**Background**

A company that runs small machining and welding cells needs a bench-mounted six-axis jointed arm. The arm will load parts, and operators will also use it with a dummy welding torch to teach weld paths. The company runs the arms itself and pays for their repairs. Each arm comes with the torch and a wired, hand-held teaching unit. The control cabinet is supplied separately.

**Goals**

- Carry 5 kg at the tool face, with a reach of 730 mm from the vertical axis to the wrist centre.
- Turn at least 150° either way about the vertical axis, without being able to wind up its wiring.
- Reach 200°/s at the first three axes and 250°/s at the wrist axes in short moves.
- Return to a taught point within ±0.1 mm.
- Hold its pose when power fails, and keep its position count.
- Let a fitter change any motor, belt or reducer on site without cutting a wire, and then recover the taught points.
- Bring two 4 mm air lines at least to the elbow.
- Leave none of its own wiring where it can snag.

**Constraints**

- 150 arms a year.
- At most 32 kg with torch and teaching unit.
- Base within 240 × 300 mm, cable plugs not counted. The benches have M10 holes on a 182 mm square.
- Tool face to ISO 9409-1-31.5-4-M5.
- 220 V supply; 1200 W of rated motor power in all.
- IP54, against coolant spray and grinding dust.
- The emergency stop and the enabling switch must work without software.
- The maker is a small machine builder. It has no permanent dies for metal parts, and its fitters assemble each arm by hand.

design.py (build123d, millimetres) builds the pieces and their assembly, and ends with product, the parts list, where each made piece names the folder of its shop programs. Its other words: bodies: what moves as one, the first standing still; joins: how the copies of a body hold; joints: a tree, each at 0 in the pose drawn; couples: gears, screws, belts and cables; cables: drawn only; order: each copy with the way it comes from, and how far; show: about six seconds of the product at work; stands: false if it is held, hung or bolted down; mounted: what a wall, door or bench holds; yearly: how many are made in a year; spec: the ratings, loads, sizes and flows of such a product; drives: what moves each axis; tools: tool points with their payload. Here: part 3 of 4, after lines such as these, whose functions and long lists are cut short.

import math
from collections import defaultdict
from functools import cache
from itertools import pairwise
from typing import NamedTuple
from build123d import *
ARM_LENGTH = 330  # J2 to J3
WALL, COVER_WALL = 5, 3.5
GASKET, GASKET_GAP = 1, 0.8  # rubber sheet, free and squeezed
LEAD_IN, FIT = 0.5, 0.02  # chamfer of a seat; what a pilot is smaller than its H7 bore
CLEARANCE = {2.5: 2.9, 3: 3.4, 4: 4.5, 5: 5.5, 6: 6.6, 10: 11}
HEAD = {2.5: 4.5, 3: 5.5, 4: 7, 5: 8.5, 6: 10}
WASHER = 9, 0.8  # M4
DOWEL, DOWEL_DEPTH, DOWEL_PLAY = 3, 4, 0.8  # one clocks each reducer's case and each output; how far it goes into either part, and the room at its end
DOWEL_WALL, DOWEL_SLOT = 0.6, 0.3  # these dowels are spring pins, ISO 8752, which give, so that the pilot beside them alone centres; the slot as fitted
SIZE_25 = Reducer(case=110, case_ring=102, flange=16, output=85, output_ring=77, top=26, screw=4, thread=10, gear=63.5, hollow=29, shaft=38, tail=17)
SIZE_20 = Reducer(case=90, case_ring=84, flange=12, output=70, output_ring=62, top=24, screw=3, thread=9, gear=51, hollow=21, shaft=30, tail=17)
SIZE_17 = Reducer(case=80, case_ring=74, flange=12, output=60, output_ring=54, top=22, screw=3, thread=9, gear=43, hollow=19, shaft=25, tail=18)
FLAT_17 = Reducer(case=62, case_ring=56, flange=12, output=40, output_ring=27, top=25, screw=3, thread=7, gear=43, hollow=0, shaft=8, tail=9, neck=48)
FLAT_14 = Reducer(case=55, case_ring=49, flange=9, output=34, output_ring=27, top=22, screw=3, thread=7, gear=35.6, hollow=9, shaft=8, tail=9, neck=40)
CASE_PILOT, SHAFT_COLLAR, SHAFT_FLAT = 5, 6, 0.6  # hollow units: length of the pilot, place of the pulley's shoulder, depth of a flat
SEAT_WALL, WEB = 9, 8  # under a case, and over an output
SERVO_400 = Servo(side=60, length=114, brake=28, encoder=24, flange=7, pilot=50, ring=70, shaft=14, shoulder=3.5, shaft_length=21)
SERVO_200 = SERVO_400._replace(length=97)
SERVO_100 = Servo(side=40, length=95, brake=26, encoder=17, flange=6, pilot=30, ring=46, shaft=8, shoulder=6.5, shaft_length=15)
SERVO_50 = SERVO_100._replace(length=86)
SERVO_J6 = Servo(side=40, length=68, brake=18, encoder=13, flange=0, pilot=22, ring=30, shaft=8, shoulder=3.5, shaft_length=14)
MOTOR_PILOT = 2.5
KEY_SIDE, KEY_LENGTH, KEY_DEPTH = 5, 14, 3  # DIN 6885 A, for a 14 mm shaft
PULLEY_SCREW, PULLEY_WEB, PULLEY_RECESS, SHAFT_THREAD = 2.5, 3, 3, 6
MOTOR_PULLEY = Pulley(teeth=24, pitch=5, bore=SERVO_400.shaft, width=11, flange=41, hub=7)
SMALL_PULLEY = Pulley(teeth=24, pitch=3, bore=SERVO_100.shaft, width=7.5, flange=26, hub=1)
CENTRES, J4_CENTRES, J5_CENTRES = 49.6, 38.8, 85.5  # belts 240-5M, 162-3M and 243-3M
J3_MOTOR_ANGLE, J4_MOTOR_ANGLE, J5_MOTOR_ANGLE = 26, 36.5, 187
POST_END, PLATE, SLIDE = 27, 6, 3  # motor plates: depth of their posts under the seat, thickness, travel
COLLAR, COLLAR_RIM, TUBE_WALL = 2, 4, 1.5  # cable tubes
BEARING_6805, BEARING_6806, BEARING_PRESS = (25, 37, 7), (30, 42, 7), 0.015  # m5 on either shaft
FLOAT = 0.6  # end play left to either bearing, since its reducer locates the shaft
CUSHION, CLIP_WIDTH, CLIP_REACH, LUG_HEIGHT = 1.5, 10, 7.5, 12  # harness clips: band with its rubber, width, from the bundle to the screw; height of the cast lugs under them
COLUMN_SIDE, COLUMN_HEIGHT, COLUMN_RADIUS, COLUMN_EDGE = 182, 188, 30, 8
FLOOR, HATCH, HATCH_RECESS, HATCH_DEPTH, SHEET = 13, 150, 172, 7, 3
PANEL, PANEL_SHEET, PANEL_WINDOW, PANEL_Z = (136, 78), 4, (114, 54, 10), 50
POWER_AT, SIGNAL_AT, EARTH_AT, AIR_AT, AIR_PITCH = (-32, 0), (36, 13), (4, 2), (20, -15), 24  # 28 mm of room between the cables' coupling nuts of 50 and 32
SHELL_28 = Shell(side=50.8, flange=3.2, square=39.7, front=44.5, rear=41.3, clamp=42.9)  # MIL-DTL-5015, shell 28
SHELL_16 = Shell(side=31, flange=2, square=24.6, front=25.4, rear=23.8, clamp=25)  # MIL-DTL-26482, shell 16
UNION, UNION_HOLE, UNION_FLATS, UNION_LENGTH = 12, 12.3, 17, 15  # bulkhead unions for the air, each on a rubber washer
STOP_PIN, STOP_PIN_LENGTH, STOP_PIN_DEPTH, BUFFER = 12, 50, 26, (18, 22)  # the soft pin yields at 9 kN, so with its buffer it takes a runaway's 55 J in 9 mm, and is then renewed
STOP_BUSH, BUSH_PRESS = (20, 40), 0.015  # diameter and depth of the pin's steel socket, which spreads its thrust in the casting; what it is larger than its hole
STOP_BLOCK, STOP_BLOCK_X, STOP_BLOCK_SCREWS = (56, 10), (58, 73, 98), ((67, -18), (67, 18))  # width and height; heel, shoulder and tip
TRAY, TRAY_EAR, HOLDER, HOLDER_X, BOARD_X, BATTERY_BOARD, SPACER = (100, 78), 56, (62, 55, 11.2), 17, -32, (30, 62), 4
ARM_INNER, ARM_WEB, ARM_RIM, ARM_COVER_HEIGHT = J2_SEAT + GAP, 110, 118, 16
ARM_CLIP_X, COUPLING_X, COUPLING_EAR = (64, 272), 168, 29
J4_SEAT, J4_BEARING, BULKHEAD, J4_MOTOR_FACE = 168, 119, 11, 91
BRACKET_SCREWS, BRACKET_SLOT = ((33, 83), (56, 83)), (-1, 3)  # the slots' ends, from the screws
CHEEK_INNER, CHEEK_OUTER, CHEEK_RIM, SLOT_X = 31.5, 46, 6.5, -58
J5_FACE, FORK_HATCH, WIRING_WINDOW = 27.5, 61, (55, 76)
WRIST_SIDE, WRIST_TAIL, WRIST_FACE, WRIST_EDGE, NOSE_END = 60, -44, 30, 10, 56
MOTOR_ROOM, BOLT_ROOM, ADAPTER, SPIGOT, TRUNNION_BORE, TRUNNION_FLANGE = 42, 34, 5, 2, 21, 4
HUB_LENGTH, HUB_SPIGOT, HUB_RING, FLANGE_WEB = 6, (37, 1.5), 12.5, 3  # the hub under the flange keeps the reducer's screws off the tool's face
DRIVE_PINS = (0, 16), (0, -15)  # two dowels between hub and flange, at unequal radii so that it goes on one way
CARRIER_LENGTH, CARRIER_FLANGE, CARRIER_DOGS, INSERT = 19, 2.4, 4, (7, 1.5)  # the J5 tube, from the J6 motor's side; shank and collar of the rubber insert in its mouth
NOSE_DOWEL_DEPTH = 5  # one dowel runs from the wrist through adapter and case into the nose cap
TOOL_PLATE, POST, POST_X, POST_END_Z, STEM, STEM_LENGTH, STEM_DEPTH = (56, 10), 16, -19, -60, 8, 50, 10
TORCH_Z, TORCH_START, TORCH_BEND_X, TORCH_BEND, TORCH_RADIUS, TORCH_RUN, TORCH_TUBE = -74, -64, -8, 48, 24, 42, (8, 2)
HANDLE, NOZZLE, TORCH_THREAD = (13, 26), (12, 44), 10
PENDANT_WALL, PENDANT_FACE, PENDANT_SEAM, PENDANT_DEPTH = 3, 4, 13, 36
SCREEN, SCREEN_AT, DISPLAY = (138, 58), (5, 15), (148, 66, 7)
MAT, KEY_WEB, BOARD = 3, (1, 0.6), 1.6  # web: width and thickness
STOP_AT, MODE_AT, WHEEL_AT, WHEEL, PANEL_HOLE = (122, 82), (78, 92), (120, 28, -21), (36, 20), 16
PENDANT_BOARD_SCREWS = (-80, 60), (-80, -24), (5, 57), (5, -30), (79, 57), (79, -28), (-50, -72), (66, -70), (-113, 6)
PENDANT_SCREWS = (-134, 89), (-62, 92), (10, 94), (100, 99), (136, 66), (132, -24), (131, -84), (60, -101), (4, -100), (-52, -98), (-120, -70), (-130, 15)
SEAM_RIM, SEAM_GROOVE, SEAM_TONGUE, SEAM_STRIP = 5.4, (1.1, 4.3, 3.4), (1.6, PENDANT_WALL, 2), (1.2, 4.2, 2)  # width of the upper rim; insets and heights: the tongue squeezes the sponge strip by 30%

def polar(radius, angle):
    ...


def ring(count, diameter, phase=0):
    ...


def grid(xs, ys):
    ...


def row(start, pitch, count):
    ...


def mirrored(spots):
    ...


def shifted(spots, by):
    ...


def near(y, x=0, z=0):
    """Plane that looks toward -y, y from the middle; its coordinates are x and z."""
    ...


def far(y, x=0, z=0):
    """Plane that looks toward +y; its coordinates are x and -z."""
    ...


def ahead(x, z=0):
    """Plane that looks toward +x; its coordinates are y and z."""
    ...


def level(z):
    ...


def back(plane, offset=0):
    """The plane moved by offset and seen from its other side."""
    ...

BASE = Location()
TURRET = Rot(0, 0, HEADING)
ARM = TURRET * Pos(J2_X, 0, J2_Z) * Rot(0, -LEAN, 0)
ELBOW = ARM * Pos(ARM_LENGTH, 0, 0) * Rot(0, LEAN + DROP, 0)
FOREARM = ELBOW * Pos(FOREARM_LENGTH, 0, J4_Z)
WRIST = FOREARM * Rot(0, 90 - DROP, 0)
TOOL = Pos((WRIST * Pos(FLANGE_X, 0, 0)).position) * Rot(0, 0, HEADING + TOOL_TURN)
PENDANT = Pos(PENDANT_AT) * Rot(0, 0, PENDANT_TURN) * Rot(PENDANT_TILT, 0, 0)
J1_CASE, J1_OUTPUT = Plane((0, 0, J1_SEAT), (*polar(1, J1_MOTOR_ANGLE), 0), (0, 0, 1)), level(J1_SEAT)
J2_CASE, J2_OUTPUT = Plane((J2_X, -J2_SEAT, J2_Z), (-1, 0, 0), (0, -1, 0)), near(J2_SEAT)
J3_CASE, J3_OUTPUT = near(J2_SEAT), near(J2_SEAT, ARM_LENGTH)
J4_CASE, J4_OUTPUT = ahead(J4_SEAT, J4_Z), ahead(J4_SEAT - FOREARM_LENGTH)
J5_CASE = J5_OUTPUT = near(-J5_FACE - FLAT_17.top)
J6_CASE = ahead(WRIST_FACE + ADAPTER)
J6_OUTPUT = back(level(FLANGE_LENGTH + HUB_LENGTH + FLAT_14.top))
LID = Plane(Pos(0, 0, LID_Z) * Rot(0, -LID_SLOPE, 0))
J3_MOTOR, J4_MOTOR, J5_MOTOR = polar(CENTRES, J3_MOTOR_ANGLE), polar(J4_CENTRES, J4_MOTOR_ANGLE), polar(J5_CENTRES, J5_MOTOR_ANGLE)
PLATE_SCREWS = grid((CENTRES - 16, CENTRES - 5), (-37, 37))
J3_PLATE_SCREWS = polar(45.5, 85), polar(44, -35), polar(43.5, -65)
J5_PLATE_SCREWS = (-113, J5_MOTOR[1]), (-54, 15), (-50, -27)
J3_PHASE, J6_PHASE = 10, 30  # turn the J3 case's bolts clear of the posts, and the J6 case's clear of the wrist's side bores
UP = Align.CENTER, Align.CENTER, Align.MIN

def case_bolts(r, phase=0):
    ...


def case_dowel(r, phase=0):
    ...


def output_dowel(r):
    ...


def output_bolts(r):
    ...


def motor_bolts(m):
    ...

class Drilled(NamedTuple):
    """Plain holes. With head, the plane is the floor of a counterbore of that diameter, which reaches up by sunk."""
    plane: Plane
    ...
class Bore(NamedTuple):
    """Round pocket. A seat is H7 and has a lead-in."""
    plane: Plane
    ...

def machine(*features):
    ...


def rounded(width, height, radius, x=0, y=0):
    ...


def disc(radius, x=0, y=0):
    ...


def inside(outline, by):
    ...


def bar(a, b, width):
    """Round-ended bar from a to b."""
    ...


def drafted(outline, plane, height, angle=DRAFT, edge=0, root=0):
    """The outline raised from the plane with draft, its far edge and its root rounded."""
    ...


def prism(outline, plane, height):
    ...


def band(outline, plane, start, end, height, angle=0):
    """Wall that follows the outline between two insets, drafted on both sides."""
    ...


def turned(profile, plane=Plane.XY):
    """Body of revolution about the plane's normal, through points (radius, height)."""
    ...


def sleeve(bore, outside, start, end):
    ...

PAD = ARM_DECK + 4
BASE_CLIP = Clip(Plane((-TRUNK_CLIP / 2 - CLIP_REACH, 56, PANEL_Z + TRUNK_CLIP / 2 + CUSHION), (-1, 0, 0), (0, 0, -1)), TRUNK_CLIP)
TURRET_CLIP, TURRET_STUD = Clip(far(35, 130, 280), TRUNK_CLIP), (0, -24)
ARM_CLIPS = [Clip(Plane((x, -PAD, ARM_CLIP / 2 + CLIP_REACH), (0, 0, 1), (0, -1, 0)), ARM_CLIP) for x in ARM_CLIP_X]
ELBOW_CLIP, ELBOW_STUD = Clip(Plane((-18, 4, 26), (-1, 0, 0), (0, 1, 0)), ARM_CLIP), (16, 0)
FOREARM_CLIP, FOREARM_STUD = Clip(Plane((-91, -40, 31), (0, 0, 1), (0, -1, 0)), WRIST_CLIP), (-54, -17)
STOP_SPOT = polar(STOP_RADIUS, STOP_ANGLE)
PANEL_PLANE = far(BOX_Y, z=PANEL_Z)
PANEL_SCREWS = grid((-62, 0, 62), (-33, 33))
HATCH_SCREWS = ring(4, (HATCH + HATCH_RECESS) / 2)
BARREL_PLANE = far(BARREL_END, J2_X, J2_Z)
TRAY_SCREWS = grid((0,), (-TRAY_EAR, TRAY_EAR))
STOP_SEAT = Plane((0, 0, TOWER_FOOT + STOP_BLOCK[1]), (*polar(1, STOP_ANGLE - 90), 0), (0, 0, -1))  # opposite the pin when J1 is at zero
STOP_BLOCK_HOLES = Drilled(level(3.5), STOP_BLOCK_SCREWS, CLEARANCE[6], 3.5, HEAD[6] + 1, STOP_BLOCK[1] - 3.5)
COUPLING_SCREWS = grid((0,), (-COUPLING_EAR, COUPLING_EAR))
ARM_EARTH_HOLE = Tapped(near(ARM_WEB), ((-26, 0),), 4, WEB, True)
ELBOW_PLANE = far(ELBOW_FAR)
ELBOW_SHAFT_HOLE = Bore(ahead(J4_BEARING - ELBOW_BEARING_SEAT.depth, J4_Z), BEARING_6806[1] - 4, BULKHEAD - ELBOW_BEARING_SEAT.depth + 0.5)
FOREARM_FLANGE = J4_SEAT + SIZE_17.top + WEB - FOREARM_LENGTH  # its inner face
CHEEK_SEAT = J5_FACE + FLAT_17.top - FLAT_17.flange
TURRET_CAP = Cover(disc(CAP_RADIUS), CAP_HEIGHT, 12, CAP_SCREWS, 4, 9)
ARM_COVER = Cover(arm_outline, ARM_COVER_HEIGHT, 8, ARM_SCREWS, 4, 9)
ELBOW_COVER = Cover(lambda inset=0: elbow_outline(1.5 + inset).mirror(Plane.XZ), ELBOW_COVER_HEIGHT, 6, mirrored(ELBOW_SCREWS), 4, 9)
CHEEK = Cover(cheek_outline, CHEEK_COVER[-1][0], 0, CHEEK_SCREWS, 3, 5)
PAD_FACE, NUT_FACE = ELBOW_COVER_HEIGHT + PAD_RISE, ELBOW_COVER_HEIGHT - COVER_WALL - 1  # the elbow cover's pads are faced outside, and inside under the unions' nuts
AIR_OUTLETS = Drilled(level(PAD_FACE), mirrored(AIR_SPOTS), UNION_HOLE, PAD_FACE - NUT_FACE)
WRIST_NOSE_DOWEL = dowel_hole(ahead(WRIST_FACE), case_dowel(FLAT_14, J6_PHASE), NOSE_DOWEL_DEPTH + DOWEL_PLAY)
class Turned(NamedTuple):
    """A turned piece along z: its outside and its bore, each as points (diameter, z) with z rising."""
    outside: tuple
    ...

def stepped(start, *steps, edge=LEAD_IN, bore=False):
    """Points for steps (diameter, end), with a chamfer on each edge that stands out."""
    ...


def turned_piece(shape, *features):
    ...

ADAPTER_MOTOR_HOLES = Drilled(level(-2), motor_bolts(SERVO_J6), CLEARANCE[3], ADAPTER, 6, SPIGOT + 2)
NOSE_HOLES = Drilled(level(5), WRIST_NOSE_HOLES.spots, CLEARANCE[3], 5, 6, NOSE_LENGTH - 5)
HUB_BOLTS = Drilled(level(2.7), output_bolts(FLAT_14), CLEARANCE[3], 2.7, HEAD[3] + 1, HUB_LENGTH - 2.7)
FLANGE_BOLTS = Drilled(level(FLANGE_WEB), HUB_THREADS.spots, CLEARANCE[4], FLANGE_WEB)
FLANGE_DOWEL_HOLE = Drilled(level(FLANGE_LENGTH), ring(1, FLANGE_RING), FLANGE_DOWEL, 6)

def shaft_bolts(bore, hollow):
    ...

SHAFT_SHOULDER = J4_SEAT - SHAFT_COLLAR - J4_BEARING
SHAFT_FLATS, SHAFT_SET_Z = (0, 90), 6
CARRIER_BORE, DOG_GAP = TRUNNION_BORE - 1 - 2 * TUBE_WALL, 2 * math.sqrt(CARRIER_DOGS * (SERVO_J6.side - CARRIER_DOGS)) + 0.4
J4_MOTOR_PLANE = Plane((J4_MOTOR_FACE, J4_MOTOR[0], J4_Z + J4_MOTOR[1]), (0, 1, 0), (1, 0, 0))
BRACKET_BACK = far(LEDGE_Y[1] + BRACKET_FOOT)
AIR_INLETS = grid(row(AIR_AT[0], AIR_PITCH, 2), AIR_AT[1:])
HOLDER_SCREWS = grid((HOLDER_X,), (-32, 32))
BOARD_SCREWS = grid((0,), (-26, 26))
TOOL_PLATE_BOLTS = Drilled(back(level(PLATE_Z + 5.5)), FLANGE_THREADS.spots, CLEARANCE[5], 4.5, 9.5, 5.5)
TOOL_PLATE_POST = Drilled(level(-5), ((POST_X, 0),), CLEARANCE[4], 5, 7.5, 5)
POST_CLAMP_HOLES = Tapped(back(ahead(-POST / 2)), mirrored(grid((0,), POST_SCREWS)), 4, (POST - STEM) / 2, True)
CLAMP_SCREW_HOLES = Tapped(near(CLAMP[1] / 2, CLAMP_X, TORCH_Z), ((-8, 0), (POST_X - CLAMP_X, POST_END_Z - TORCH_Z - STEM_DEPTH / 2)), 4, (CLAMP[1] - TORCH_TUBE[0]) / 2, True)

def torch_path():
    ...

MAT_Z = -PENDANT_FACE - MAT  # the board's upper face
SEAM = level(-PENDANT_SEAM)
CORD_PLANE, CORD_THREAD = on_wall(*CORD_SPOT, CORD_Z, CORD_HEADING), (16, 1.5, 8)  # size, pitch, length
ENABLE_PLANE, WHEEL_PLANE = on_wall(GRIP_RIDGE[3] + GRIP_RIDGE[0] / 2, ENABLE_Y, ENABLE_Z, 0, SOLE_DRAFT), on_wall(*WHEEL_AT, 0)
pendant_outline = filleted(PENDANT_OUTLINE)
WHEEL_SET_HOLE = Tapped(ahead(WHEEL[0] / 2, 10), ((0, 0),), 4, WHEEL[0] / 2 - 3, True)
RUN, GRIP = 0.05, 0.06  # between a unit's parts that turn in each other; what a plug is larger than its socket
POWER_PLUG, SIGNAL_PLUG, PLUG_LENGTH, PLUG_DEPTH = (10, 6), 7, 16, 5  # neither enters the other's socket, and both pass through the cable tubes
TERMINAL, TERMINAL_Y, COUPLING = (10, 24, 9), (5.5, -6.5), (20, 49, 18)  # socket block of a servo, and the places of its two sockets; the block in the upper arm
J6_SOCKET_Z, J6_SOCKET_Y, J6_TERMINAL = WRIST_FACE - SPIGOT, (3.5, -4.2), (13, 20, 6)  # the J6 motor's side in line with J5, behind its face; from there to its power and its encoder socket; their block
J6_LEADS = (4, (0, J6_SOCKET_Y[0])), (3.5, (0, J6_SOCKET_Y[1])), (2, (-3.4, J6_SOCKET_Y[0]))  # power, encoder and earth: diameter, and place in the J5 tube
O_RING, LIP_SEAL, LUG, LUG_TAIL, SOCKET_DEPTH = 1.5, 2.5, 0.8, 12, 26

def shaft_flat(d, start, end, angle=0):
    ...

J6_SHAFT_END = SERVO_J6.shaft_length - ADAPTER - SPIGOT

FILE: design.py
def j6_wave_generator():
    """Its hub has a D bore for the motor's shaft."""
    cam = FLAT_14.gear / 2 - 0.8 - RUN
    with BuildPart() as bore:
        add(turned(sleeve(0, SERVO_J6.shaft, -3, J6_SHAFT_END)))
        shaft_flat(SERVO_J6.shaft, -3, J6_SHAFT_END)
    with BuildPart() as wave:
        add(turned(((1.7, -3), (7, -3), (7, 3 + RUN), (cam, 3 + RUN), (cam, 9), (1.7, 9))))
        add(bore.part, mode=Mode.SUBTRACT)
    return wave.part


def servo_body(m, start, end):
    with BuildPart() as body:
        with BuildSketch(level(-start)):
            if m.flange:
                Rectangle(m.side, m.side)
                Rectangle(m.ring - 8.4, m.ring - 8.4, 45, mode=Mode.INTERSECT)
            else:
                Circle(m.side / 2)
        extrude(amount=start - end)
    return body.part


def servo_stator(m):
    """Housing, windings and front bearing; z = 0 on the mounting face."""
    end = m.length - m.brake - m.encoder
    with BuildPart() as stator:
        add(servo_body(m, 0, end))
        if m.flange:
            add(prism(rounded(m.side, m.side, 3), level(0), -m.flange))
            machine(Drilled(level(0), ring(4, m.ring, 45), CLEARANCE[4], m.flange))
        else:
            machine(Drilled(level(0), motor_bolts(m), 3, 7))
            add(socket_recess(m), mode=Mode.SUBTRACT)
        Cylinder((m.pilot - FIT) / 2, MOTOR_PILOT, align=UP)
        machine(Bore(level(MOTOR_PILOT), m.shaft + 3 + 2 * RUN, 14), Bore(level(-10), m.side / 2 + 0.8, end))
    return stator.part


def socket_recess(m):
    width, length, depth = J6_TERMINAL
    return prism(rounded(width, length, 1), ahead(m.side / 2, -J6_SOCKET_Z - 2), -depth)


def socket_block(m):
    """Insulating block that lies flush in the side of the round motor."""
    with BuildPart() as block:
        add(socket_recess(m))
        add(servo_body(m, 0, m.length - m.brake - m.encoder), mode=Mode.INTERSECT)
        add(sockets(servo_sockets(m)), mode=Mode.SUBTRACT)
    return block.part


def servo_rotor(m):
    end, tail, shaft, drum = m.length - m.brake - m.encoder, m.encoder - m.length - 5, m.shaft / 2, m.side / 4
    with BuildPart() as rotor:
        add(turned(((0, tail), (shaft, tail), (shaft, 0.1 - end), (drum, 0.1 - end), (drum, -10.1), (shaft + 1.5, -10.1), (shaft + 1.5, m.shoulder), (shaft, m.shoulder), (shaft, m.shaft_length), (0, m.shaft_length))))
        if m.shaft == MOTOR_PULLEY.bore:
            with Locations((shaft - KEY_DEPTH, 0, m.shoulder + 1.5)):
                Box(KEY_SIDE, KEY_SIDE, KEY_LENGTH, align=(Align.MIN, Align.CENTER, Align.MIN), mode=Mode.SUBTRACT)
        else:
            shaft_flat(m.shaft, m.shoulder, m.shaft_length)
        if not m.flange:
            machine(Bore(level(m.shaft_length), 3, 8))
    return rotor.part


def servo_brake(m):
    start = m.length - m.brake - m.encoder
    with BuildPart() as brake:
        add(servo_body(m, start, start + m.brake))
        machine(Bore(level(-start), m.shaft + 2 * RUN, m.brake))
    return brake.part


def power_outline(inset=0):
    """Keyed by one cut corner."""
    with BuildSketch() as outline:
        Rectangle(POWER_PLUG[0] - 2 * inset, POWER_PLUG[1] - 2 * inset)
        chamfer(vertices().sort_by_distance(POWER_PLUG)[0], 2)
    return outline.face()


def signal_outline(inset=0):
    """Keyed by two flats."""
    with BuildSketch() as outline:
        Circle(SIGNAL_PLUG / 2 - inset)
        Rectangle(2 * SIGNAL_PLUG, SIGNAL_PLUG - 0.6 - 2 * inset, mode=Mode.INTERSECT)
    return outline.face()


PLUG_OUTLINES = power_outline, signal_outline


def servo_sockets(m):
    """Power and encoder, in the frame of the cap; the round motor has them in its side."""
    if not m.flange:
        return [ahead(m.side / 2, y - J6_SOCKET_Z) for y in J6_SOCKET_Y]
    return [Plane((-1, y, TERMINAL[2] / 2 - m.length), (0, 1, 0), (1, 0, 0)) for y in TERMINAL_Y]


def coupling_sockets(side, k):
    """Power and encoder of the motor k after J2, on the side that looks along x or against it."""
    return [Plane((side * COUPLING[0] / 2, (k - 1.5) * pitch, z), (0, 1, 0), (side, 0, 0)) for pitch, z in ((11.5, 4.5), (8.5, 13))]


def sockets(planes):
    return [prism(outline, plane, -PLUG_DEPTH) for outline, plane in zip(PLUG_OUTLINES, planes)]


def servo_encoder(m):
    """Encoder under its cap, which carries the socket block."""
    with BuildPart() as encoder:
        add(drafted(disc(m.side / 2 - 2), level(m.encoder - m.length), TERMINAL[2] * bool(m.flange) - m.encoder, 0, 2))
        machine(Bore(level(m.encoder - m.length), m.shaft + 2, 6))
        if m.flange:
            add(prism(rounded(*TERMINAL[:2], 1, -1 - TERMINAL[0] / 2), level(-m.length), TERMINAL[2]))
            add(sockets(servo_sockets(m)), mode=Mode.SUBTRACT)
    return encoder.part


def slim_plug(outline):
    return prism(inside(outline, -GRIP / 2), level(-PLUG_DEPTH), PLUG_LENGTH)


def lead_insert():
    """Each hole is a tenth smaller than its lead; z = 0 under the collar."""
    shank, collar = INSERT
    return turned_piece(Turned(stepped(-shank, (CARRIER_BORE + 0.8, 0), (CARRIER_BORE + 2 * TUBE_WALL, collar))), *[Drilled(level(collar), (spot,), 0.9 * d, shank + collar) for d, spot in J6_LEADS])


def harness_coupling():
    with BuildPart() as block:
        add([prism(rounded(*COUPLING[:2], 1), level(0), COUPLING[2]), prism(bar(*COUPLING_SCREWS, 10), level(0), CUSHION)])
        add([socket for side in (1, -1) for k in range(4) for socket in sockets(coupling_sockets(side, k))], mode=Mode.SUBTRACT)
        machine(Drilled(level(CUSHION), COUPLING_SCREWS, CLEARANCE[4], CUSHION))
    return block.part


def p_clip(d):
    x = -d / 2 - CLIP_REACH
    with BuildPart() as clip:
        with BuildSketch(Plane.XZ):
            with Locations((x, 0)):
                Rectangle(CLIP_WIDTH / 2 - x, CUSHION, align=Align.MIN)
            with Locations((x, d / 2 + CUSHION)):
                Circle(d / 2 + CUSHION)
                Circle(d / 2, mode=Mode.SUBTRACT)
        extrude(amount=CLIP_WIDTH / 2, both=True)
        machine(Drilled(level(CUSHION), ((0, 0),), CLEARANCE[4], CUSHION))
    return clip.part

def bearing_ring(sizes, outer):
    bore, outside, width = sizes
    race = bore + (outside - bore) * 0.32
    with BuildPart() as piece:
        add(turned(sleeve(race + 0.4, outside, 0, width) if outer else sleeve(bore, race, 0, width)))
        with Locations(level(width / 2)):
            Torus(race / 2 + 0.5, 1.6 + RUN * outer, mode=Mode.SUBTRACT if outer else Mode.ADD)
    return piece.part


def o_ring(r):
    return Solid.make_torus((r.output + 3 + O_RING) / 2, O_RING / 2)


def wave_washer():
    return turned(sleeve(BEARING_6806[1] - 5.4, BEARING_6806[1] - 0.4, 0, FLOAT + 0.2))


def screw(size, length, kind="cap"):
    """Socket cap, button head, tapping or set screw; the shank points to -z."""
    d, high = {"cap": (HEAD.get(size), size), "button": (1.9 * size, 0.55 * size), "tapping": (1.9 * size, 0.83 * size), "set": (size, 0)}[kind]
    tip, edge = (0.8 * size, 0.4 * size) if kind == "tapping" else (0.12 * size, 0.12 * size)
    head = {"cap": ((d / 2, 0), (d / 2, 0.9 * high), (0.45 * d, high)), "set": ()}.get(kind, ((d / 2, 0), (d / 2, 0.3 * high), (0.42 * d, 0.7 * high), (0.25 * d, high)))
    with BuildPart() as piece:
        add(turned(((0, -length), (size / 2 - edge, -length), (size / 2, tip - length), (size / 2, 0), *head, (0, high))))
        with BuildSketch(level(high)):
            RegularPolygon({"cap": 0.4, "set": 0.25}.get(kind, 0.31) * size, 6, major_radius=False)
        extrude(amount=-0.5 * (high or size), mode=Mode.SUBTRACT)
    return piece.part


def washer_screw(size, length):
    """z = 0 under its captive washer."""
    outside, thickness = WASHER
    with BuildPart() as piece:
        Cylinder(outside / 2, thickness, align=UP)
        with Locations((0, 0, thickness)):
            add(screw(size, length))
    return piece.part


def dowel(d, length):
    return Turned(stepped(0, (d, length), edge=d / 10)).body()


def spring_dowel(length):
    """As it sits in its holes."""
    bore = DOWEL - 2 * DOWEL_WALL
    with BuildPart() as pin:
        add(Turned(stepped(0, (DOWEL, length), edge=DOWEL / 10), ((bore, 0), (bore, length))).body())
        Box(DOWEL, DOWEL_SLOT, length, align=(Align.MIN, Align.CENTER, Align.MIN), mode=Mode.SUBTRACT)
    return pin.part


def hexagon(flats, start, end):
    with BuildPart() as body:
        with BuildSketch(level(start)):
            RegularPolygon(flats / 2, 6, major_radius=False)
        extrude(amount=end - start)
    return body.part


def nut(size, flats, height):
    with BuildPart() as piece:
        add(hexagon(flats, 0, height))
        machine(Bore(level(height), size, height))
    return piece.part


def parallel_key():
    with BuildPart() as piece:
        Box(KEY_SIDE, KEY_SIDE, KEY_LENGTH, align=(Align.MIN, Align.CENTER, Align.MIN))
    return piece.part


def panel_socket(shell, contacts, pins):
    """Keyed round receptacle on a square flange, with a cable clamp behind; z = 0 on the panel. The side that a live cable feeds has the pins."""
    r, rear, clamp, floor = shell.front / 2, shell.rear / 2, shell.clamp / 2, 5 if pins else 12
    with BuildPart() as socket:
        add(prism(rounded(shell.side, shell.side, 4), level(0), shell.flange))
        add(turned(((0, -SOCKET_DEPTH), (clamp, -SOCKET_DEPTH), (clamp, -12), (rear, -12), (rear, 0), (r, 0), (r, 16), (r - 2.5, 16), (r - 2.5, floor), (0, floor))))
        add(prism(rounded(3, 4, 1, 0, r - 2.5), level(floor), 16 - floor))
        add([prism(disc(0.8 if pins else 0.5, *spot), level(floor), 7 if pins else -5) for spot in contacts], mode=Mode.ADD if pins else Mode.SUBTRACT)
        machine(Drilled(level(shell.flange), shell.screws, CLEARANCE[3], shell.flange))
    return socket.part


def socket_gasket(shell):
    with BuildPart() as seal:
        add(prism(rounded(shell.side, shell.side, 4), level(0), GASKET))
        machine(Bore(level(GASKET), shell.hole, GASKET), Drilled(level(GASKET), shell.screws, CLEARANCE[3], GASKET))
    return seal.part


def power_socket():
    return panel_socket(SHELL_28, ring(18, 28.8) + ring(12, 19.2) + ring(6, 9.6) + ((0, 0),), True)


def encoder_socket():
    return panel_socket(SHELL_16, ring(15, 14.4) + ring(8, 9) + ring(3, 3.4), False)


def earth_lug():
    with BuildPart() as lug:
        Cylinder(4, LUG, align=UP)
        add(prism(bar((0, 0), (0, LUG_TAIL), 4), level(0), LUG))
        machine(Bore(level(LUG), 4.3, LUG))
    return lug.part


def air_union():
    with BuildPart() as union:
        add(hexagon(UNION_FLATS, 0, 5))
        add(turned(((2, -UNION_LENGTH), (UNION / 2, -UNION_LENGTH), (UNION / 2, 0), (5, 0), (5, 9), (2, 9))))
        machine(Bore(level(5), 4, 5))
    return union.part


def battery_holder():
    with BuildPart() as holder:
        add(prism(rounded(*HOLDER[:2], 1.5), level(0), HOLDER[2]))
        add(prism(bar(*shifted(HOLDER_SCREWS, (-HOLDER_X, 0)), 9), level(0), 2))
        machine(Drilled(level(2), shifted(HOLDER_SCREWS, (-HOLDER_X, 0)), CLEARANCE[3], 2), Drilled(near(CELL[1] / 2), grid(CELL_X, (CELL_Z,)), CELL[0] + 0.1, CELL[1]))
    return holder.part


CELL, CELL_X, CELL_Z = (14.3, 50.3), row(-22.8, 15.2, 4), 8.3


def cell():
    return turned(((0, 0), (CELL[0] / 2, 0), (CELL[0] / 2, CELL[1] - 1.2), (2.55, CELL[1] - 1.2), (2.55, CELL[1]), (0, CELL[1])))


def blanking_plug():
    """Its skirt ends inside the wall; z = 0 on the wall's face."""
    r, end = FORK_HATCH / 2 + 0.65, 1 - WALL
    return turned(((r - 3.5, end), (r - 1, end), (r, end + 1), (r, 0), (r + 0.2, 0), (r + 0.2, 1.5), (0, 1.5), (0, 0), (r - 3.5, 0)))


def bore_plug():
    return Turned(stepped(0, (FLAT_14.hollow + 1.2, 4))).body()


def sponge_strip():
    """As it lies on the floor of the pendant's groove."""
    start, end, height = SEAM_STRIP
    return band(pendant_outline, SEAM.offset(SEAM_GROOVE[2]), start, end, -height)


def display():
    with BuildPart() as module:
        add(prism(rounded(*DISPLAY[:2], 1), level(0), -DISPLAY[2]))
        add(prism(rounded(SCREEN[0] - 0.8, SCREEN[1] - 0.8, 2), level(0), PENDANT_FACE - 1))
    return module.part


def panel_switch(collar, height):
    """Body of a 16 mm panel switch; z = 0 on the panel."""
    return turned(((0, -26), (7, -26), (7, -12), (PANEL_HOLE / 2, -12), (PANEL_HOLE / 2, 0), (collar / 2, 0), (collar / 2, height - 1), (collar / 2 - 1, height), (0, height)))


def mushroom():
    return drafted(disc(15), level(8), 11, 3, 5)


def switch_key():
    return prism(bar((0, 10), (0, 18), 14), near(1), -2)


def jog_encoder():
    with BuildPart() as body:
        add(prism(rounded(14, 12, 2), level(0), -10))
        Cylinder(4.5, 7, align=UP)
        machine(Bore(level(7), 6 + 2 * RUN, 13), Bore(level(-3), 9, 3))
    return body.part


def jog_shaft():
    with BuildPart() as shaft:
        add(turned(((0, -5.9), (4.4, -5.9), (4.4, -3.1), (3, -3.1), (3, 19), (0, 19))))
        shaft_flat(6, 9, 19)
    return shaft.part


def gland():
    with BuildPart() as piece:
        add(hexagon(19, 0, 3.5))
        add(turned(((0, -8), (8, -8), (8, 0), (7.6, 0), (7.6, 5.5), (10.6, 5.5), (10.6, 19), (7.6, 25), (0, 25))))
        machine(Bore(level(25), 9, 33))
    return piece.part


def cord_plug():
    return turned(((0, 0), (6, 0), (8, 14), (11, 16), (11, 52), (9, 52), (9, 58), (0, 58)))


# Assembly, in its order. Each call places copies on a body and gives the step that puts them there.
# Screws in metal go in with a sealing threadlocker. The reducers' case and output bolts and the tool flange's screws are class 12.9 and take 2 N m (M3) and 4.5 N m (M4); all others 0.6 (M2.5), 1 (M3), 2 (M4), 5 (M5) and 8 N m (M6),
# and 0.3 N m on plastics and boards. Covers, sockets and unions are drawn down until their gaskets are 0.8 thick.

PLACES, BODIES, JOINS = defaultdict(list), defaultdict(list), []
FLIP, RADIAL, SQUEEZED = Rot(180, 0, 0), Rot(0, 90, 0), Pos(0, 0, (GASKET_GAP - GASKET) / 2)


def rounded_off(vector, digits=3):
    return [round(v, digits) for v in vector]


def along(at, x=0, y=0, z=0):
    """A direction of the frame at, in the product."""
    return rounded_off(at.x_axis.direction * x + at.y_axis.direction * y + at.z_axis.direction * z, 5)


def place(piece, body, *locations):
    names = [f"{piece}-{len(PLACES[piece]) + k + 1}" for k in range(len(locations))]
    PLACES[piece] += locations
    BODIES[body] += names
    return names


def put(names, at, travel):
    """They come in along the frame's z; a negative travel is from below."""
    return {"put": names, "from": along(at, z=math.copysign(1, travel)), "travel": abs(travel)}


def by_path(names, at, *moves):
    return {"put": names, "path": [along(at, *move) for move in moves]}


def fit(piece, body, at, travel, spots=((0, 0),)):
    return put(place(piece, body, *[at * Pos(*spot) for spot in spots]), at, travel)


def screws(size, length, body, at, spots, travel=60, kind="Screw"):
    return fit(f"{kind} M{size}x{length}", body, at, travel, spots)


def set_screw(size, length, body, at, tip, height):
    return screws(size, length, body, at * Pos(tip + length, 0, height) * RADIAL, ((0, 0),), 30, "Set screw")


def group(name, *steps):
    return {"group": name, "steps": list(steps)}


def pressed(step, into):
    JOINS.extend([name, into, "press"] for name in step["put"])
    return step


def servo(name, body, rotor, at, cap=None):
    return {"put": [copy for part, on, where in (("stator", body, at), ("rotor", rotor, at), ("brake", body, at), ("encoder", body, cap or at)) for copy in place(f"{name} {part}", on, where)]}


def plugs(body, frame, planes, into, *way_out):
    return [pressed({"put": place(piece, body, frame * plane.location), "path": [along(frame * plane.location, z=PLUG_DEPTH + 1), *way_out]}, into) for piece, plane in zip(("Motor plug", "Encoder plug"), planes)]


def reducer(name, body, link, shaft, case, output, wave):
    return [copy for part, on, at in (("case", body, case), ("rollers", body, case), ("seal", body, case), ("output", link, output), ("wave generator", shaft, wave)) for copy in place(f"{name} {part}", on, at)]


def large_motor(joint, name, m, body, motor, plate):
    """60 frame servo with key, pulley and plate, built on the bench."""
    rotor, pulley, tip = f"{joint} rotor", motor * Pos(0, 0, m.shoulder), m.shaft / 2 - KEY_DEPTH
    return group(f"{joint} motor", servo(name, body, rotor, motor, CAPS[joint]), put(place("Key", rotor, motor * Pos(tip, 0, m.shoulder + 1.5)), motor * RADIAL, 20), fit("Motor pulley", rotor, pulley, 30),
                 set_screw(4, 10, rotor, pulley, tip + KEY_SIDE, MOTOR_PULLEY.hub / 2), fit(plate, body, motor * Rot(0, 0, 180), 40), screws(4, 14, body, motor * Pos(0, 0, -m.flange) * FLIP, motor_bolts(m), m.length + 10))


def small_motor(joint, name, m, body, motor, plate, plate_at, bolts):
    rotor, pulley = f"{joint} rotor", motor * Pos(0, 0, m.shoulder)
    return group(f"{joint} motor", servo(name, body, rotor, motor, CAPS[joint]), put(place(plate, body, plate_at), motor, 30), screws(4, 12, body, motor * Pos(0, 0, -m.flange) * FLIP, bolts, m.length + 10),
                 fit("Small pulley", rotor, pulley, 20), set_screw(3, 6, rotor, pulley, m.shaft / 2 - SHAFT_FLAT, SMALL_PULLEY.hub + SMALL_PULLEY.width / 2))


def output_pin(r, link, output, into):
    return pressed(fit(f"Dowel {DOWEL}x8", link, output * Pos(0, 0, r.top - DOWEL_DEPTH), 20, output_dowel(r)), into)


def hollow_reducer(joint, name, r, body, link, case, output, pulley, phase=0):
    """Reducer with its dowels, O-ring and pulley, built on the bench, then bolted to its seat."""
    shaft, hub = f"{joint} input", case * Pos(0, 0, -SHAFT_COLLAR) * FLIP
    parts = reducer(name, body, link, shaft, case * Rot(0, 0, phase), output, case)
    steps = [{"put": parts}, pressed(fit(f"Dowel {DOWEL}x8", body, case * Pos(0, 0, -DOWEL_DEPTH), -20, case_dowel(r, phase)), parts[0]), output_pin(r, link, output, parts[3]),
             fit(f"O-ring {r.output + 3}", body, case * Pos(0, 0, 0.28 * O_RING), -40), fit(pulley, shaft, hub, 40)]
    if r is SIZE_17:
        at = hub * Pos(0, 0, SHAFT_SHOULDER)
        steps += [*[set_screw(3, 4, shaft, hub * Rot(0, 0, angle), r.shaft / 2 - SHAFT_FLAT, SHAFT_SET_Z) for angle in SHAFT_FLATS],
                  put(place("Bearing 6806 inner", shaft, at) + place("Bearing 6806 outer", body, at), at, 40), fit("J4 belt flange", shaft, at * Pos(0, 0, BEARING_6806[2]), 30)]
    else:
        steps.append(screws(PULLEY_SCREW, 8, shaft, case * Pos(0, 0, -r.tail - PULLEY_WEB) * FLIP, shaft_bolts(r.shaft, r.hollow), 20))
    return [group(f"{joint} reducer", *steps), put([f"@{joint} reducer"], case, 120), screws(r.screw, {4: 25, 3: 20}[r.screw], body, case * Pos(0, 0, r.flange), case_bolts(r, phase))]


def tube(piece, r, link, output):
    return fit(piece, link, output * Pos(0, 0, r.top) * FLIP, -120)


def covered(piece, seal, cover, body, at, length):
    top = at * Pos(0, 0, GASKET_GAP)
    return [fit(seal, body, at * SQUEEZED, 40), piece(top) if callable(piece) else fit(piece, body, top, 50),
            screws(cover.screw, length, body, top * Pos(0, 0, cover.grip), cover.spots, 40, "Cover screw")]


def clipped(clip, body, frame):
    at = frame * clip.plane.location
    return [fit(f"P-clip {clip.d}", body, at, 25), screws(4, 8, body, at * Pos(0, 0, CUSHION), ((0, 0),), 25)]


LUG_TURNS = 0, 180, -90


def earthed(body, stud, length=8, lugs=2):
    """The wire comes to one ring terminal and goes on from the next; a third takes the screens."""
    return [*[fit("Earth lug", body, stud * Pos(0, 0, k * LUG) * Rot(0, 0, LUG_TURNS[k]), 20) for k in range(lugs)], screws(4, length, body, stud * Pos(0, 0, lugs * LUG), ((0, 0),), 25)]


def unions(body, at, spots, wall):
    return [fit("Union seal", body, at * SQUEEZED, 20, spots), fit("Air union", body, at * Pos(0, 0, GASKET_GAP), 40, spots), fit("Union nut", body, at * Pos(0, 0, -wall - 6), -40, spots)]


def receptacle(piece, shell, at, length):
    top = at * Pos(0, 0, GASKET_GAP)
    return [fit(f"{piece} gasket", "base", at * SQUEEZED, 20), fit(piece, "base", top, 40), screws(3, length, "base", top * Pos(0, 0, shell.flange), shell.screws)]


S1, S2, S3, S4, S5, S6 = (frame * plane.location for frame, plane in ((BASE, J1_CASE), (TURRET, J2_CASE), (ELBOW, J3_CASE), (ELBOW, J4_CASE), (FOREARM, J5_CASE), (WRIST, J6_CASE)))
O1, O2, O3, O4, O5, O6 = (frame * plane.location for frame, plane in ((TURRET, J1_OUTPUT), (ARM, J2_OUTPUT), (ARM, J3_OUTPUT), (FOREARM, J4_OUTPUT), (WRIST, J5_OUTPUT), (TOOL, J6_OUTPUT)))
M1, M2, M3 = (seat * Pos(*at, -POST_END - PLATE) * Rot(0, 0, 180) for seat, at in ((S1, (CENTRES, 0)), (S2, (CENTRES, 0)), (S3, J3_MOTOR)))
M4 = ELBOW * J4_MOTOR_PLANE.location * Rot(0, 0, -90)
M5 = FOREARM * far(CHEEK_OUTER, *J5_MOTOR).location * Rot(0, 0, 180)
M6 = S6 * Pos(0, 0, -ADAPTER - SPIGOT) * Rot(0, 0, 180)
CAPS = {joint: motor * Rot(0, 0, turn) for joint, motor, turn in (("J1", M1, 45), ("J2", M2, 45), ("J3", M3, -45), ("J4", M4, -45), ("J5", M5, 135))}  # the way that each servo's sockets look
BELT_Z = -POST_END - PLATE + SERVO_400.shoulder + MOTOR_PULLEY.hub + 0.8
PLATE_BACK = Pos(0, 0, -POST_END - PLATE) * FLIP
ORDER = []

# At J1 to J4 the belt is hung on the reducer's pulley; the motor, held a little toward that, is then pushed into the loop and drawn back in its slots.
# For a new belt or reducer the harness is parted at the coupling in the upper arm, and its plugs are drawn back through the tubes.

# J1
BUFFER_AT, STOP_BLOCK_AT = Pos(*STOP_SPOT, COLUMN_HEIGHT), TURRET * STOP_SEAT.location
ORDER += [{"put": place("Base", "base", BASE)}, pressed(fit("Stop bush", "base", BUFFER_AT * Pos(0, 0, -STOP_BUSH[1]), 60), "Base-1"), pressed(fit("Stop pin", "base", BUFFER_AT * Pos(0, 0, -STOP_PIN_DEPTH), 40), "Stop bush-1"), pressed(fit("Stop buffer", "base", BUFFER_AT, 30), "Stop pin-1"),
          *hollow_reducer("J1", "Size 25", SIZE_25, "base", "turret", S1, O1, "Large pulley"), by_path(place("Large belt", "base", S1 * Pos(0, 0, BELT_Z)), S1, (0, 0, -16), (-12, 0, 0), (0, 0, -200)),
          large_motor("J1", "Servo 400 W", SERVO_400, "base", M1, "Large motor plate"), by_path(["@J1 motor"], S1, (-SLIDE, 0, 0), (0, 0, -24), (SLIDE - CENTRES, 0, 0), (0, 0, -200)),
          screws(4, 16, "base", S1 * PLATE_BACK, PLATE_SCREWS, 200, "Washer screw"), tube("Large tube", SIZE_25, "turret", O1),
          group("turret", {"put": place("Turret", "turret", TURRET)}, fit("Stop block", "turret", STOP_BLOCK_AT, 30), screws(6, 12, "turret", STOP_BLOCK_AT * STOP_BLOCK_HOLES.plane.location, STOP_BLOCK_SCREWS, 30)),
          put(["@turret"], TURRET, 60), screws(4, 16, "turret", O1 * Pos(0, 0, SIZE_25.top + WEB), output_bolts(SIZE_25), 200)]

# J2
ORDER += [*hollow_reducer("J2", "Size 25", SIZE_25, "turret", "upper arm", S2, O2, "Large pulley"), by_path(place("Large belt", "turret", S2 * Pos(0, 0, BELT_Z)), S2, (0, 0, -16), (-12, 0, 0), (0, 0, -200)),
          large_motor("J2", "Servo 400 W", SERVO_400, "turret", M2, "Large motor plate"), by_path(["@J2 motor"], S2, (-SLIDE, 0, 0), (0, 0, -13), (SLIDE - 30, 0, 0), (0, 0, -200)),
          screws(4, 16, "turret", S2 * PLATE_BACK, PLATE_SCREWS, 200, "Washer screw"), tube("Large tube", SIZE_25, "upper arm", O2),
          put(place("Upper arm", "upper arm", ARM), O2, 60), screws(4, 16, "upper arm", ARM * near(ARM_WEB).location, output_bolts(SIZE_25))]

# J4 and J3, built aside in the elbow
J4_BELT_AT = S4 * Pos(0, 0, J4_MOTOR_FACE + SERVO_100.shoulder + 1.7 - J4_SEAT) * Rot(0, 0, J4_MOTOR_ANGLE)
J3_SLACK = polar(-SLIDE, J3_MOTOR_ANGLE)
ORDER += [group("elbow", {"put": place("Elbow", "elbow", ELBOW)}, fit("Wave washer", "elbow", ELBOW * ELBOW_SHAFT_HOLE.plane.location, 90),
                *hollow_reducer("J4", "Size 17", SIZE_17, "elbow", "forearm", S4, O4, "J4 input shaft"), by_path(place("J4 belt", "elbow", J4_BELT_AT), ELBOW, (-35, 0, 0), (0, 120, 0)),
                small_motor("J4", "Servo 100 W", SERVO_100, "elbow", M4, "J4 bracket", ELBOW, ring(2, SERVO_100.ring, 45)), by_path(["@J4 motor"], ELBOW, (-8.5, 0, 0), (0, 0, -21), (-19, 0, 0), (0, 120, 0)),
                screws(4, 16, "elbow", ELBOW * BRACKET_BACK.location, mirrored(BRACKET_SCREWS), 40, "Washer screw"), tube("J4 tube", SIZE_17, "forearm", O4),
                *hollow_reducer("J3", "Size 20", SIZE_20, "elbow", "upper arm", S3, O3, "J3 pulley", J3_PHASE),
                by_path(place("Large belt", "elbow", S3 * Pos(0, 0, BELT_Z) * Rot(0, 0, J3_MOTOR_ANGLE)), ELBOW, (0, 16, 0), (-3, 0, -8), (0, 160, 0)),
                large_motor("J3", "Servo 200 W", SERVO_200, "elbow", M3, "J3 motor plate"), by_path(["@J3 motor"], S3, (*J3_SLACK, 0), (0, 0, -12.5), (-18, 0, 0), (0, 0, -160)),
                screws(4, 16, "elbow", S3 * PLATE_BACK, mirrored(J3_PLATE_SCREWS), 150, "Washer screw"), tube("J3 tube", SIZE_20, "upper arm", O3)),
          put(["@elbow"], O3, -120), screws(3, 16, "upper arm", ARM * near(ARM_WEB, ARM_LENGTH).location, output_bolts(SIZE_20)),
          put(place("Forearm", "forearm", FOREARM), O4, 40), screws(3, 16, "forearm", FOREARM * ahead(FOREARM_FLANGE).location, output_bolts(SIZE_17), 200),
          pressed(fit("Blanking plug", "forearm", FOREARM * ahead(SLOT_X).location, 130), "Forearm-1")]

# J5
J5_HUB = S5 * Pos(0, 0, -0.8 - SMALL_PULLEY.hub - SMALL_PULLEY.width)
ORDER += [small_motor("J5", "Servo 50 W", SERVO_50, "forearm", M5, "J5 motor plate", M5 * Rot(0, 0, 180), ring(2, SERVO_50.ring, -45)), put(["@J5 motor"], M5, 120),
          screws(4, 14, "forearm", FOREARM * far(CHEEK_OUTER + PLATE).location, mirrored(J5_PLATE_SCREWS), 30, "Washer screw"),
          put(place("Wrist body", "wrist", WRIST), S6, 120),
          group("J5 reducer", {"put": reducer("J5 size 17", "forearm", "wrist", "J5 input", S5, O5, S5)}, output_pin(FLAT_17, "wrist", O5, "J5 size 17 output-1"),
                pressed(fit(f"Dowel {DOWEL}x8", "forearm", S5 * Pos(0, 0, FLAT_17.flange - DOWEL_DEPTH), 20, case_dowel(FLAT_17)), "J5 size 17 case-1"),
                fit("Small pulley", "J5 input", J5_HUB, -20), set_screw(3, 6, "J5 input", J5_HUB, FLAT_17.shaft / 2 - SHAFT_FLAT, SMALL_PULLEY.hub + SMALL_PULLEY.width / 2)),
          put(["@J5 reducer"], S5, -50), screws(3, 20, "forearm", S5 * FLIP, case_bolts(FLAT_17)), screws(3, 8, "wrist", O5 * Pos(0, 0, FLAT_17.top + 3), output_bolts(FLAT_17), 100),
          {"put": place("J5 belt", "forearm", S5 * Pos(0, 0, -7.5) * Rot(0, 0, J5_MOTOR_ANGLE)), "in_place": "wound"}]  # over the flange of the reducer's pulley, with the motor slid up

# J6. Its two plugs are threaded through trunnion, bearing and tube, and latched through the cheek's wide bore, before those close it.
# The bearing is pressed onto the trunnion beforehand, with the trunnion's flange on the anvil; the two then slide into cheek and wrist as one
NOSE_AT, HUB_AT = S6 * Pos(0, 0, FLAT_14.flange), O6 * Pos(0, 0, FLAT_14.top)
FLANGE_AT = HUB_AT * Pos(0, 0, HUB_LENGTH)
J5_TUBE_AT = M6 * ahead(SERVO_J6.side / 2, -J6_SOCKET_Z).location
BEARING_AT = WRIST * near(WRIST_SIDE / 2 - BEARING_6805[2]).location
TRUNNION_AT = FOREARM * back(near(CHEEK_SEAT)).location
ORDER += [group("J6 drive", {"put": servo("J6 servo", "wrist", "J6 rotor", M6)["put"] + place("J6 servo sockets", "wrist", M6)}, fit("J6 adapter", "wrist", S6, 30), screws(3, 10, "wrist", S6 * ADAPTER_MOTOR_HOLES.plane.location, ADAPTER_MOTOR_HOLES.spots),
                put(reducer("J6 size 14", "wrist", "flange", "J6 rotor", S6 * Rot(0, 0, J6_PHASE), O6, S6 * Rot(0, 0, 180)), S6, 30), screws(3, 8, "J6 rotor", S6 * Pos(0, 0, 9), ((0, 0),)),
                pressed(fit("Bore plug", "flange", HUB_AT * Pos(0, 0, -4.5), 20), "J6 size 14 output-1"), output_pin(FLAT_14, "flange", O6, "J6 size 14 output-1"),
                pressed(fit(f"Dowel {DOWEL}x24", "wrist", S6 * Pos(0, 0, -ADAPTER - NOSE_DOWEL_DEPTH), 40, WRIST_NOSE_DOWEL.spots), "J6 size 14 case-1")),
          put(["@J6 drive"], S6, 100), fit("Nose cap", "wrist", NOSE_AT, 40), screws(3, 25, "wrist", NOSE_AT * NOSE_HOLES.plane.location, NOSE_HOLES.spots),
          fit("Flange hub", "flange", HUB_AT, 30), screws(3, 8, "flange", HUB_AT * HUB_BOLTS.plane.location, HUB_BOLTS.spots),
          pressed(fit(f"Dowel {DOWEL}x8", "flange", FLANGE_AT * Pos(0, 0, -DOWEL_DEPTH), 20, DRIVE_PINS), "Flange hub-1"),
          fit("Tool flange", "flange", FLANGE_AT, 30), screws(4, 8, "flange", FLANGE_AT * FLANGE_BOLTS.plane.location, FLANGE_BOLTS.spots),
          *plugs("wrist", M6, servo_sockets(SERVO_J6), "J6 servo sockets-1", along(J5_TUBE_AT, z=60)),
          pressed(fit("J5 tube", "wrist", J5_TUBE_AT, 60), "Wrist body-1"), pressed(fit("Lead insert", "wrist", J5_TUBE_AT * Pos(0, 0, CARRIER_LENGTH), 30), "J5 tube-1"),
          group("trunnion", {"put": place("Trunnion", "forearm", TRUNNION_AT)}, put(place("Bearing 6805 inner", "forearm", BEARING_AT) + place("Bearing 6805 outer", "wrist", BEARING_AT), TRUNNION_AT, 20)),
          put(["@trunnion"], TRUNNION_AT, -40), screws(3, 12, "forearm", TRUNNION_AT * Pos(0, 0, -TRUNNION_FLANGE) * FLIP, case_bolts(FLAT_17))]

# Harness, batteries and covers
PANEL_AT = PANEL_PLANE.location * Pos(0, 0, GASKET_GAP)
PANEL_FACE = PANEL_AT * Pos(0, 0, PANEL_SHEET)
COUPLING_AT = ARM * near(PAD, COUPLING_X).location
STUDS = {"base": PANEL_AT * Pos(EARTH_AT) * FLIP, "turret": TURRET * TURRET_CLIP.plane.location * Pos(TURRET_STUD), "upper arm": ARM * near(ARM_WEB).location * Pos(ARM_EARTH_HOLE.spots[0]),
         "elbow": ELBOW * ELBOW_CLIP.plane.location * Pos(ELBOW_STUD), "forearm": FOREARM * near(CHEEK_OUTER).location * Pos(FOREARM_STUD)}
SERVOS = {"J1": (SERVO_400, "base", "Servo 400 W encoder-1"), "J2": (SERVO_400, "turret", "Servo 400 W encoder-2"), "J3": (SERVO_200, "elbow", "Servo 200 W encoder-1"),
          "J4": (SERVO_100, "elbow", "Servo 100 W encoder-1"), "J5": (SERVO_50, "forearm", "Servo 50 W encoder-1")}
HATCH_AT = Pos(0, 0, HATCH_DEPTH) * FLIP
TRAY_AT = TURRET * LID.location
TRAY_TOP = TRAY_AT * Pos(0, 0, SHEET)
BOARD_AT = TRAY_TOP * Pos(BOARD_X, 0, SPACER)
ELBOW_COVER_TOP = ELBOW * ELBOW_PLANE.offset(GASKET_GAP + PAD_FACE).location
ORDER += [*[step for joint, (m, body, cap) in SERVOS.items() for step in plugs(body, CAPS[joint], servo_sockets(m), cap, *([along(ELBOW, -12), along(ELBOW, y=90)] if joint == "J4" else [along(CAPS[joint], z=-90)]))],
          fit("Harness coupling", "upper arm", COUPLING_AT, 30), screws(4, 8, "upper arm", COUPLING_AT * Pos(0, 0, CUSHION), COUPLING_SCREWS),
          *[step for tier in zip(*[plugs("upper arm", COUPLING_AT, coupling_sockets(side, k), "Harness coupling-1", along(COUPLING_AT, z=40)) for side in (-1, 1) for k in range(4)]) for step in tier],
          *clipped(BASE_CLIP, "base", BASE), *clipped(TURRET_CLIP, "turret", TURRET), *clipped(ARM_CLIPS[0], "upper arm", ARM), *clipped(ARM_CLIPS[1], "upper arm", ARM),
          *clipped(ELBOW_CLIP, "elbow", ELBOW), *clipped(FOREARM_CLIP, "forearm", FOREARM), *[step for body in ("turret", "upper arm", "elbow", "forearm") for step in earthed(body, STUDS[body])],

          group("batteries", {"put": place("Battery tray", "turret", TRAY_AT)}, fit("Battery holder", "turret", TRAY_TOP * Pos(HOLDER_X, 0), 20), screws(3, 6, "turret", TRAY_TOP * Pos(0, 0, 2), HOLDER_SCREWS),
                put(place("Cell", "turret", *[TRAY_TOP * Pos(HOLDER_X + x, 0, CELL_Z) * Rot(90, 0, 0) * Pos(0, 0, -CELL[1] / 2) for x in CELL_X]), TRAY_TOP, 30),
                fit("Spacer", "turret", TRAY_TOP * Pos(BOARD_X, 0), 20, BOARD_SCREWS), fit("Battery board", "turret", BOARD_AT, 20), screws(3, 10, "turret", BOARD_AT * Pos(0, 0, BOARD), BOARD_SCREWS)),
          put(["@batteries"], TRAY_AT, 50), screws(4, 8, "turret", TRAY_TOP, TRAY_SCREWS),
          *covered("Turret cap", "Cap gasket", TURRET_CAP, "turret", TRAY_AT, 16), *covered("Turret cap", "Cap gasket", TURRET_CAP, "turret", TURRET * BARREL_PLANE.location, 16),
          *covered("Arm cover", "Arm gasket", ARM_COVER, "upper arm", ARM * near(ARM_RIM).location, 16),
          group("elbow cover", {"put": place("Elbow cover", "elbow", ELBOW_COVER_TOP * Pos(0, 0, -PAD_FACE))}, *unions("elbow", ELBOW_COVER_TOP, AIR_OUTLETS.spots, AIR_OUTLETS.depth)),
          *covered(lambda at: put(["@elbow cover"], at, 50), "Elbow gasket", ELBOW_COVER, "elbow", ELBOW * ELBOW_PLANE.location, 16),
          *[step for side in (near, far) for step in covered("Cheek cover", "Cheek gasket", CHEEK, "forearm", FOREARM * side(CHEEK_OUTER).location, 12)],
          group("connector panel", {"put": place("Connector plate", "base", PANEL_AT)}, *receptacle("Power socket", SHELL_28, PANEL_FACE * Pos(POWER_AT), 8), *receptacle("Encoder socket", SHELL_16, PANEL_FACE * Pos(SIGNAL_AT), 6),
                *unions("base", PANEL_FACE, AIR_INLETS, PANEL_SHEET), *earthed("base", STUDS["base"], 6, 3)),
          fit("Connector gasket", "base", PANEL_PLANE.location * SQUEEZED, 30), put(["@connector panel"], PANEL_AT, 50), screws(4, 10, "base", PANEL_FACE, PANEL_SCREWS, 30, "Button screw"),
          fit("Bottom gasket", "base", HATCH_AT * SQUEEZED, 30), fit("Bottom plate", "base", HATCH_AT * Pos(0, 0, GASKET_GAP), 30),
          screws(4, 10, "base", HATCH_AT * Pos(0, 0, GASKET_GAP + SHEET), HATCH_SCREWS, 30, "Button screw")]

# Torch
NECK_END = TOOL * Plane(torch_path() @ 1, (0, 1, 0), torch_path() % 1).location
ORDER += [group("torch", {"put": place("Tool plate", "flange", TOOL)}, fit("Tool dowel", "flange", TOOL * Pos(*FLANGE_DOWEL_HOLE.spots[0], -6), 20), fit("Tool post", "flange", TOOL * Pos(POST_X, 0), -30),
                screws(4, 12, "flange", TOOL * TOOL_PLATE_POST.plane.location, TOOL_PLATE_POST.spots),
                group("torch clamp", {"put": place("Torch clamp", "flange", TOOL)}, fit("Torch stem", "flange", TOOL * Pos(POST_X, 0, POST_END_Z - STEM_DEPTH), 30), put(place("Torch neck", "flange", TOOL), TOOL * RADIAL, 70),
                      screws(4, 4, "flange", TOOL * CLAMP_SCREW_HOLES.plane.location, CLAMP_SCREW_HOLES.spots, 20, "Set screw"),
                      fit("Torch handle", "flange", TOOL * back(ahead(TORCH_START + TORCH_THREAD, TORCH_Z)).location, 30), fit("Torch nozzle", "flange", NECK_END * Pos(0, 0, -TORCH_THREAD), 30)),
                put(["@torch clamp"], TOOL, -60), screws(4, 6, "flange", TOOL * Pos(POST_X, 0) * back(ahead(-STEM / 2 - 6)).location, POST_CLAMP_HOLES.spots, 30)),
          put(["@torch"], TOOL, -30), screws(5, 10, "flange", TOOL * TOOL_PLATE_BOLTS.plane.location, TOOL_PLATE_BOLTS.spots, 30)]

WHEEL_PANEL = PENDANT * WHEEL_PLANE.location
JOG_AT, KNOB_AT = WHEEL_PANEL * Pos(0, 0, -PENDANT_WALL), WHEEL_PANEL * Pos(0, 0, 1) * Rot(0, 0, -90)
ENABLE_AT, CORD_AT = PENDANT * ENABLE_PLANE.location, PENDANT * CORD_PLANE.location
CORD_PLUG_AT = Pos(-5, -550, 11) * Rot(0, 0, 33) * Rot(90, 0, 0)
CORD_ON_BENCH = CORD_PLUG_AT * Pos(0, -6, -90)
ORDER += [group("pendant", {"put": place("Pendant top", "base", PENDANT)}, fit("Display", "base", PENDANT * Pos(*SCREEN_AT, -PENDANT_FACE), -30),
                put(place("Stop switch", "base", PENDANT * Pos(STOP_AT)) + place("Stop button", "base", PENDANT * Pos(STOP_AT)), PENDANT, 40),
                put(place("Mode switch", "base", PENDANT * Pos(MODE_AT)) + place("Mode key", "base", PENDANT * Pos(MODE_AT) * Pos(0, 0, 2)), PENDANT, 40),
                fit("Switch nut", "base", PENDANT * Pos(0, 0, -PENDANT_FACE - 3), -40, (STOP_AT, MODE_AT)),
                pressed(fit("Key mat", "base", PENDANT * Pos(0, 0, MAT_Z), -40), "Pendant top-1"), fit("Pendant board", "base", PENDANT * Pos(0, 0, MAT_Z - BOARD), -40),
                fit("Tapping screw 2.2x6.5", "base", PENDANT * back(level(MAT_Z - BOARD)).location, 30, mirrored(PENDANT_BOARD_SCREWS)),
                group("pendant bottom", {"put": place("Pendant bottom", "base", PENDANT)}, fit("Gland", "base", CORD_AT, 30), by_path(place("Gland nut", "base", CORD_AT * Pos(0, 0, -PENDANT_WALL - 4)), CORD_AT, (0, 0, -8), (0, 40, 0)),
                      fit("Enabling switch", "base", ENABLE_AT, 40), by_path(place("Switch nut", "base", ENABLE_AT * Pos(0, 0, -PENDANT_WALL - 3)), ENABLE_AT, (0, 0, -24), (0, 60, 0)),
                      by_path(place("Jog encoder", "base", JOG_AT) + place("Jog shaft", "handwheel", JOG_AT * Rot(0, 0, -90)), JOG_AT, (0, 0, -24), (0, 40, 0)), fit("Encoder nut", "base", WHEEL_PANEL, 40),
                      fit("Handwheel", "handwheel", KNOB_AT, 40), set_screw(4, 10, "handwheel", KNOB_AT, 3 - SHAFT_FLAT, WHEEL_SET_HOLE.plane.origin.Z)),
                fit("Pendant gasket", "base", PENDANT, -40), put(["@pendant bottom"], PENDANT, -60),
                fit("Tapping screw 2.9x9.5", "base", PENDANT * back(level(-PENDANT_SEAM - 3)).location, 40, mirrored(PENDANT_SCREWS))),
          put(["@pendant"], BASE, 100), put(place("Cord plug", "base", CORD_PLUG_AT), BASE, 40)]
JOINS += [["Tool dowel-1", "Tool plate-1", "press"], ["Bearing 6805 inner-1", "Trunnion-1", "press"], ["J4 belt flange-1", "J4 input shaft-1", "glue"], ["Bearing 6806 inner-1", "J4 input shaft-1", "press"],
          ["Display-1", "Pendant top-1", "glue"], ["Pendant gasket-1", "Pendant top-1", "glue"], *[[f"Cell-{k + 1}", "Battery holder-1", "snap"] for k in range(len(CELL_X))]]


# Harness. A way is a list of corners (body, point).


def way(body, frame, *corners):
    return [(body, (frame * Pos(corner)).position) for corner in corners]


def runs(corners):
    return [b - a for (_, a), (_, b) in pairwise(corners)]


def strand(line, wide, slot):
    """The way of the cable that runs at slot beside a bundle's line; wide is the bundle's x at the start."""
    heads, corners = [run.normalized() for run in runs(line)], []
    side = wide * slot[0] + heads[0].cross(wide) * slot[1]
    for (body, point), come, go in zip(line, heads[:1] + heads, heads + heads[-1:]):
        mitre = (come + go).normalized()
        corners.append((body, point + side - come * (side.dot(mitre) / come.dot(mitre))))
        side -= mitre * 2 * side.dot(mitre)
    return corners


def through(d, finish, stations):
    return {"d": d, "finish": finish, "through": [[body, rounded_off(point, 2), rounded_off(head, 4)] for body, point, head in stations]}


def cable(d, finish, corners):
    """Straight runs between corners, each rounded as far as its two runs allow."""
    legs, reach = runs(corners), max(9, 3.2 * d)
    heads = [leg.normalized() for leg in legs]
    turns = [0, *[math.tan(math.radians(a.get_angle(b)) / 2) for a, b in pairwise(heads)], 0]
    stations = [(*corners[0], heads[0])]
    for k, (body, point) in enumerate(corners[1:-1], 1):
        come, go, turn = heads[k - 1], heads[k], turns[k]
        if turn < 0.001:
            stations.append((body, point, go))
            continue
        length = min(reach * max(turn, 1), *[0.98 * legs[j].length * turn / (turns[j] + turns[j + 1]) for j in (k - 1, k)])
        apex = point + (go - come).normalized() * (length * (math.hypot(1, turn) - 1) / turn)
        stations += [(body, point - come * length, come), *[(body, apex, (come + go).normalized())] * (turn > 0.4), (body, point + go * length, go)]
    return through(d, finish, [*stations, (*corners[-1], heads[-1])])


def on(corners, run):
    """The way, carried straight on by run."""
    body, point = corners[-1]
    return [*corners, (body, point + runs(corners)[-1].normalized() * run)]


def into(body, at, run, depth=0):
    """The last two corners of a way that comes down the frame's z and ends at depth."""
    return way(body, at, (0, 0, depth + run), (0, 0, depth))


def in_clip(body, frame, clip, way_in):
    return way(body, frame, clip.bundle(-way_in * CLIP_WIDTH / 2), clip.bundle(way_in * CLIP_WIDTH / 2))


def to_stud(body, k, run=10):
    """k counts the ring terminals from the lowest."""
    return into(body, STUDS[body] * Rot(0, 0, LUG_TURNS[k]) * Pos(0, LUG_TAIL), run, LUG * (k + 1))


def to_servo(joint, k, run):
    m, body, _ = SERVOS[joint]
    return into(body, CAPS[joint] * servo_sockets(m)[k].location, run, PLUG_LENGTH - PLUG_DEPTH)
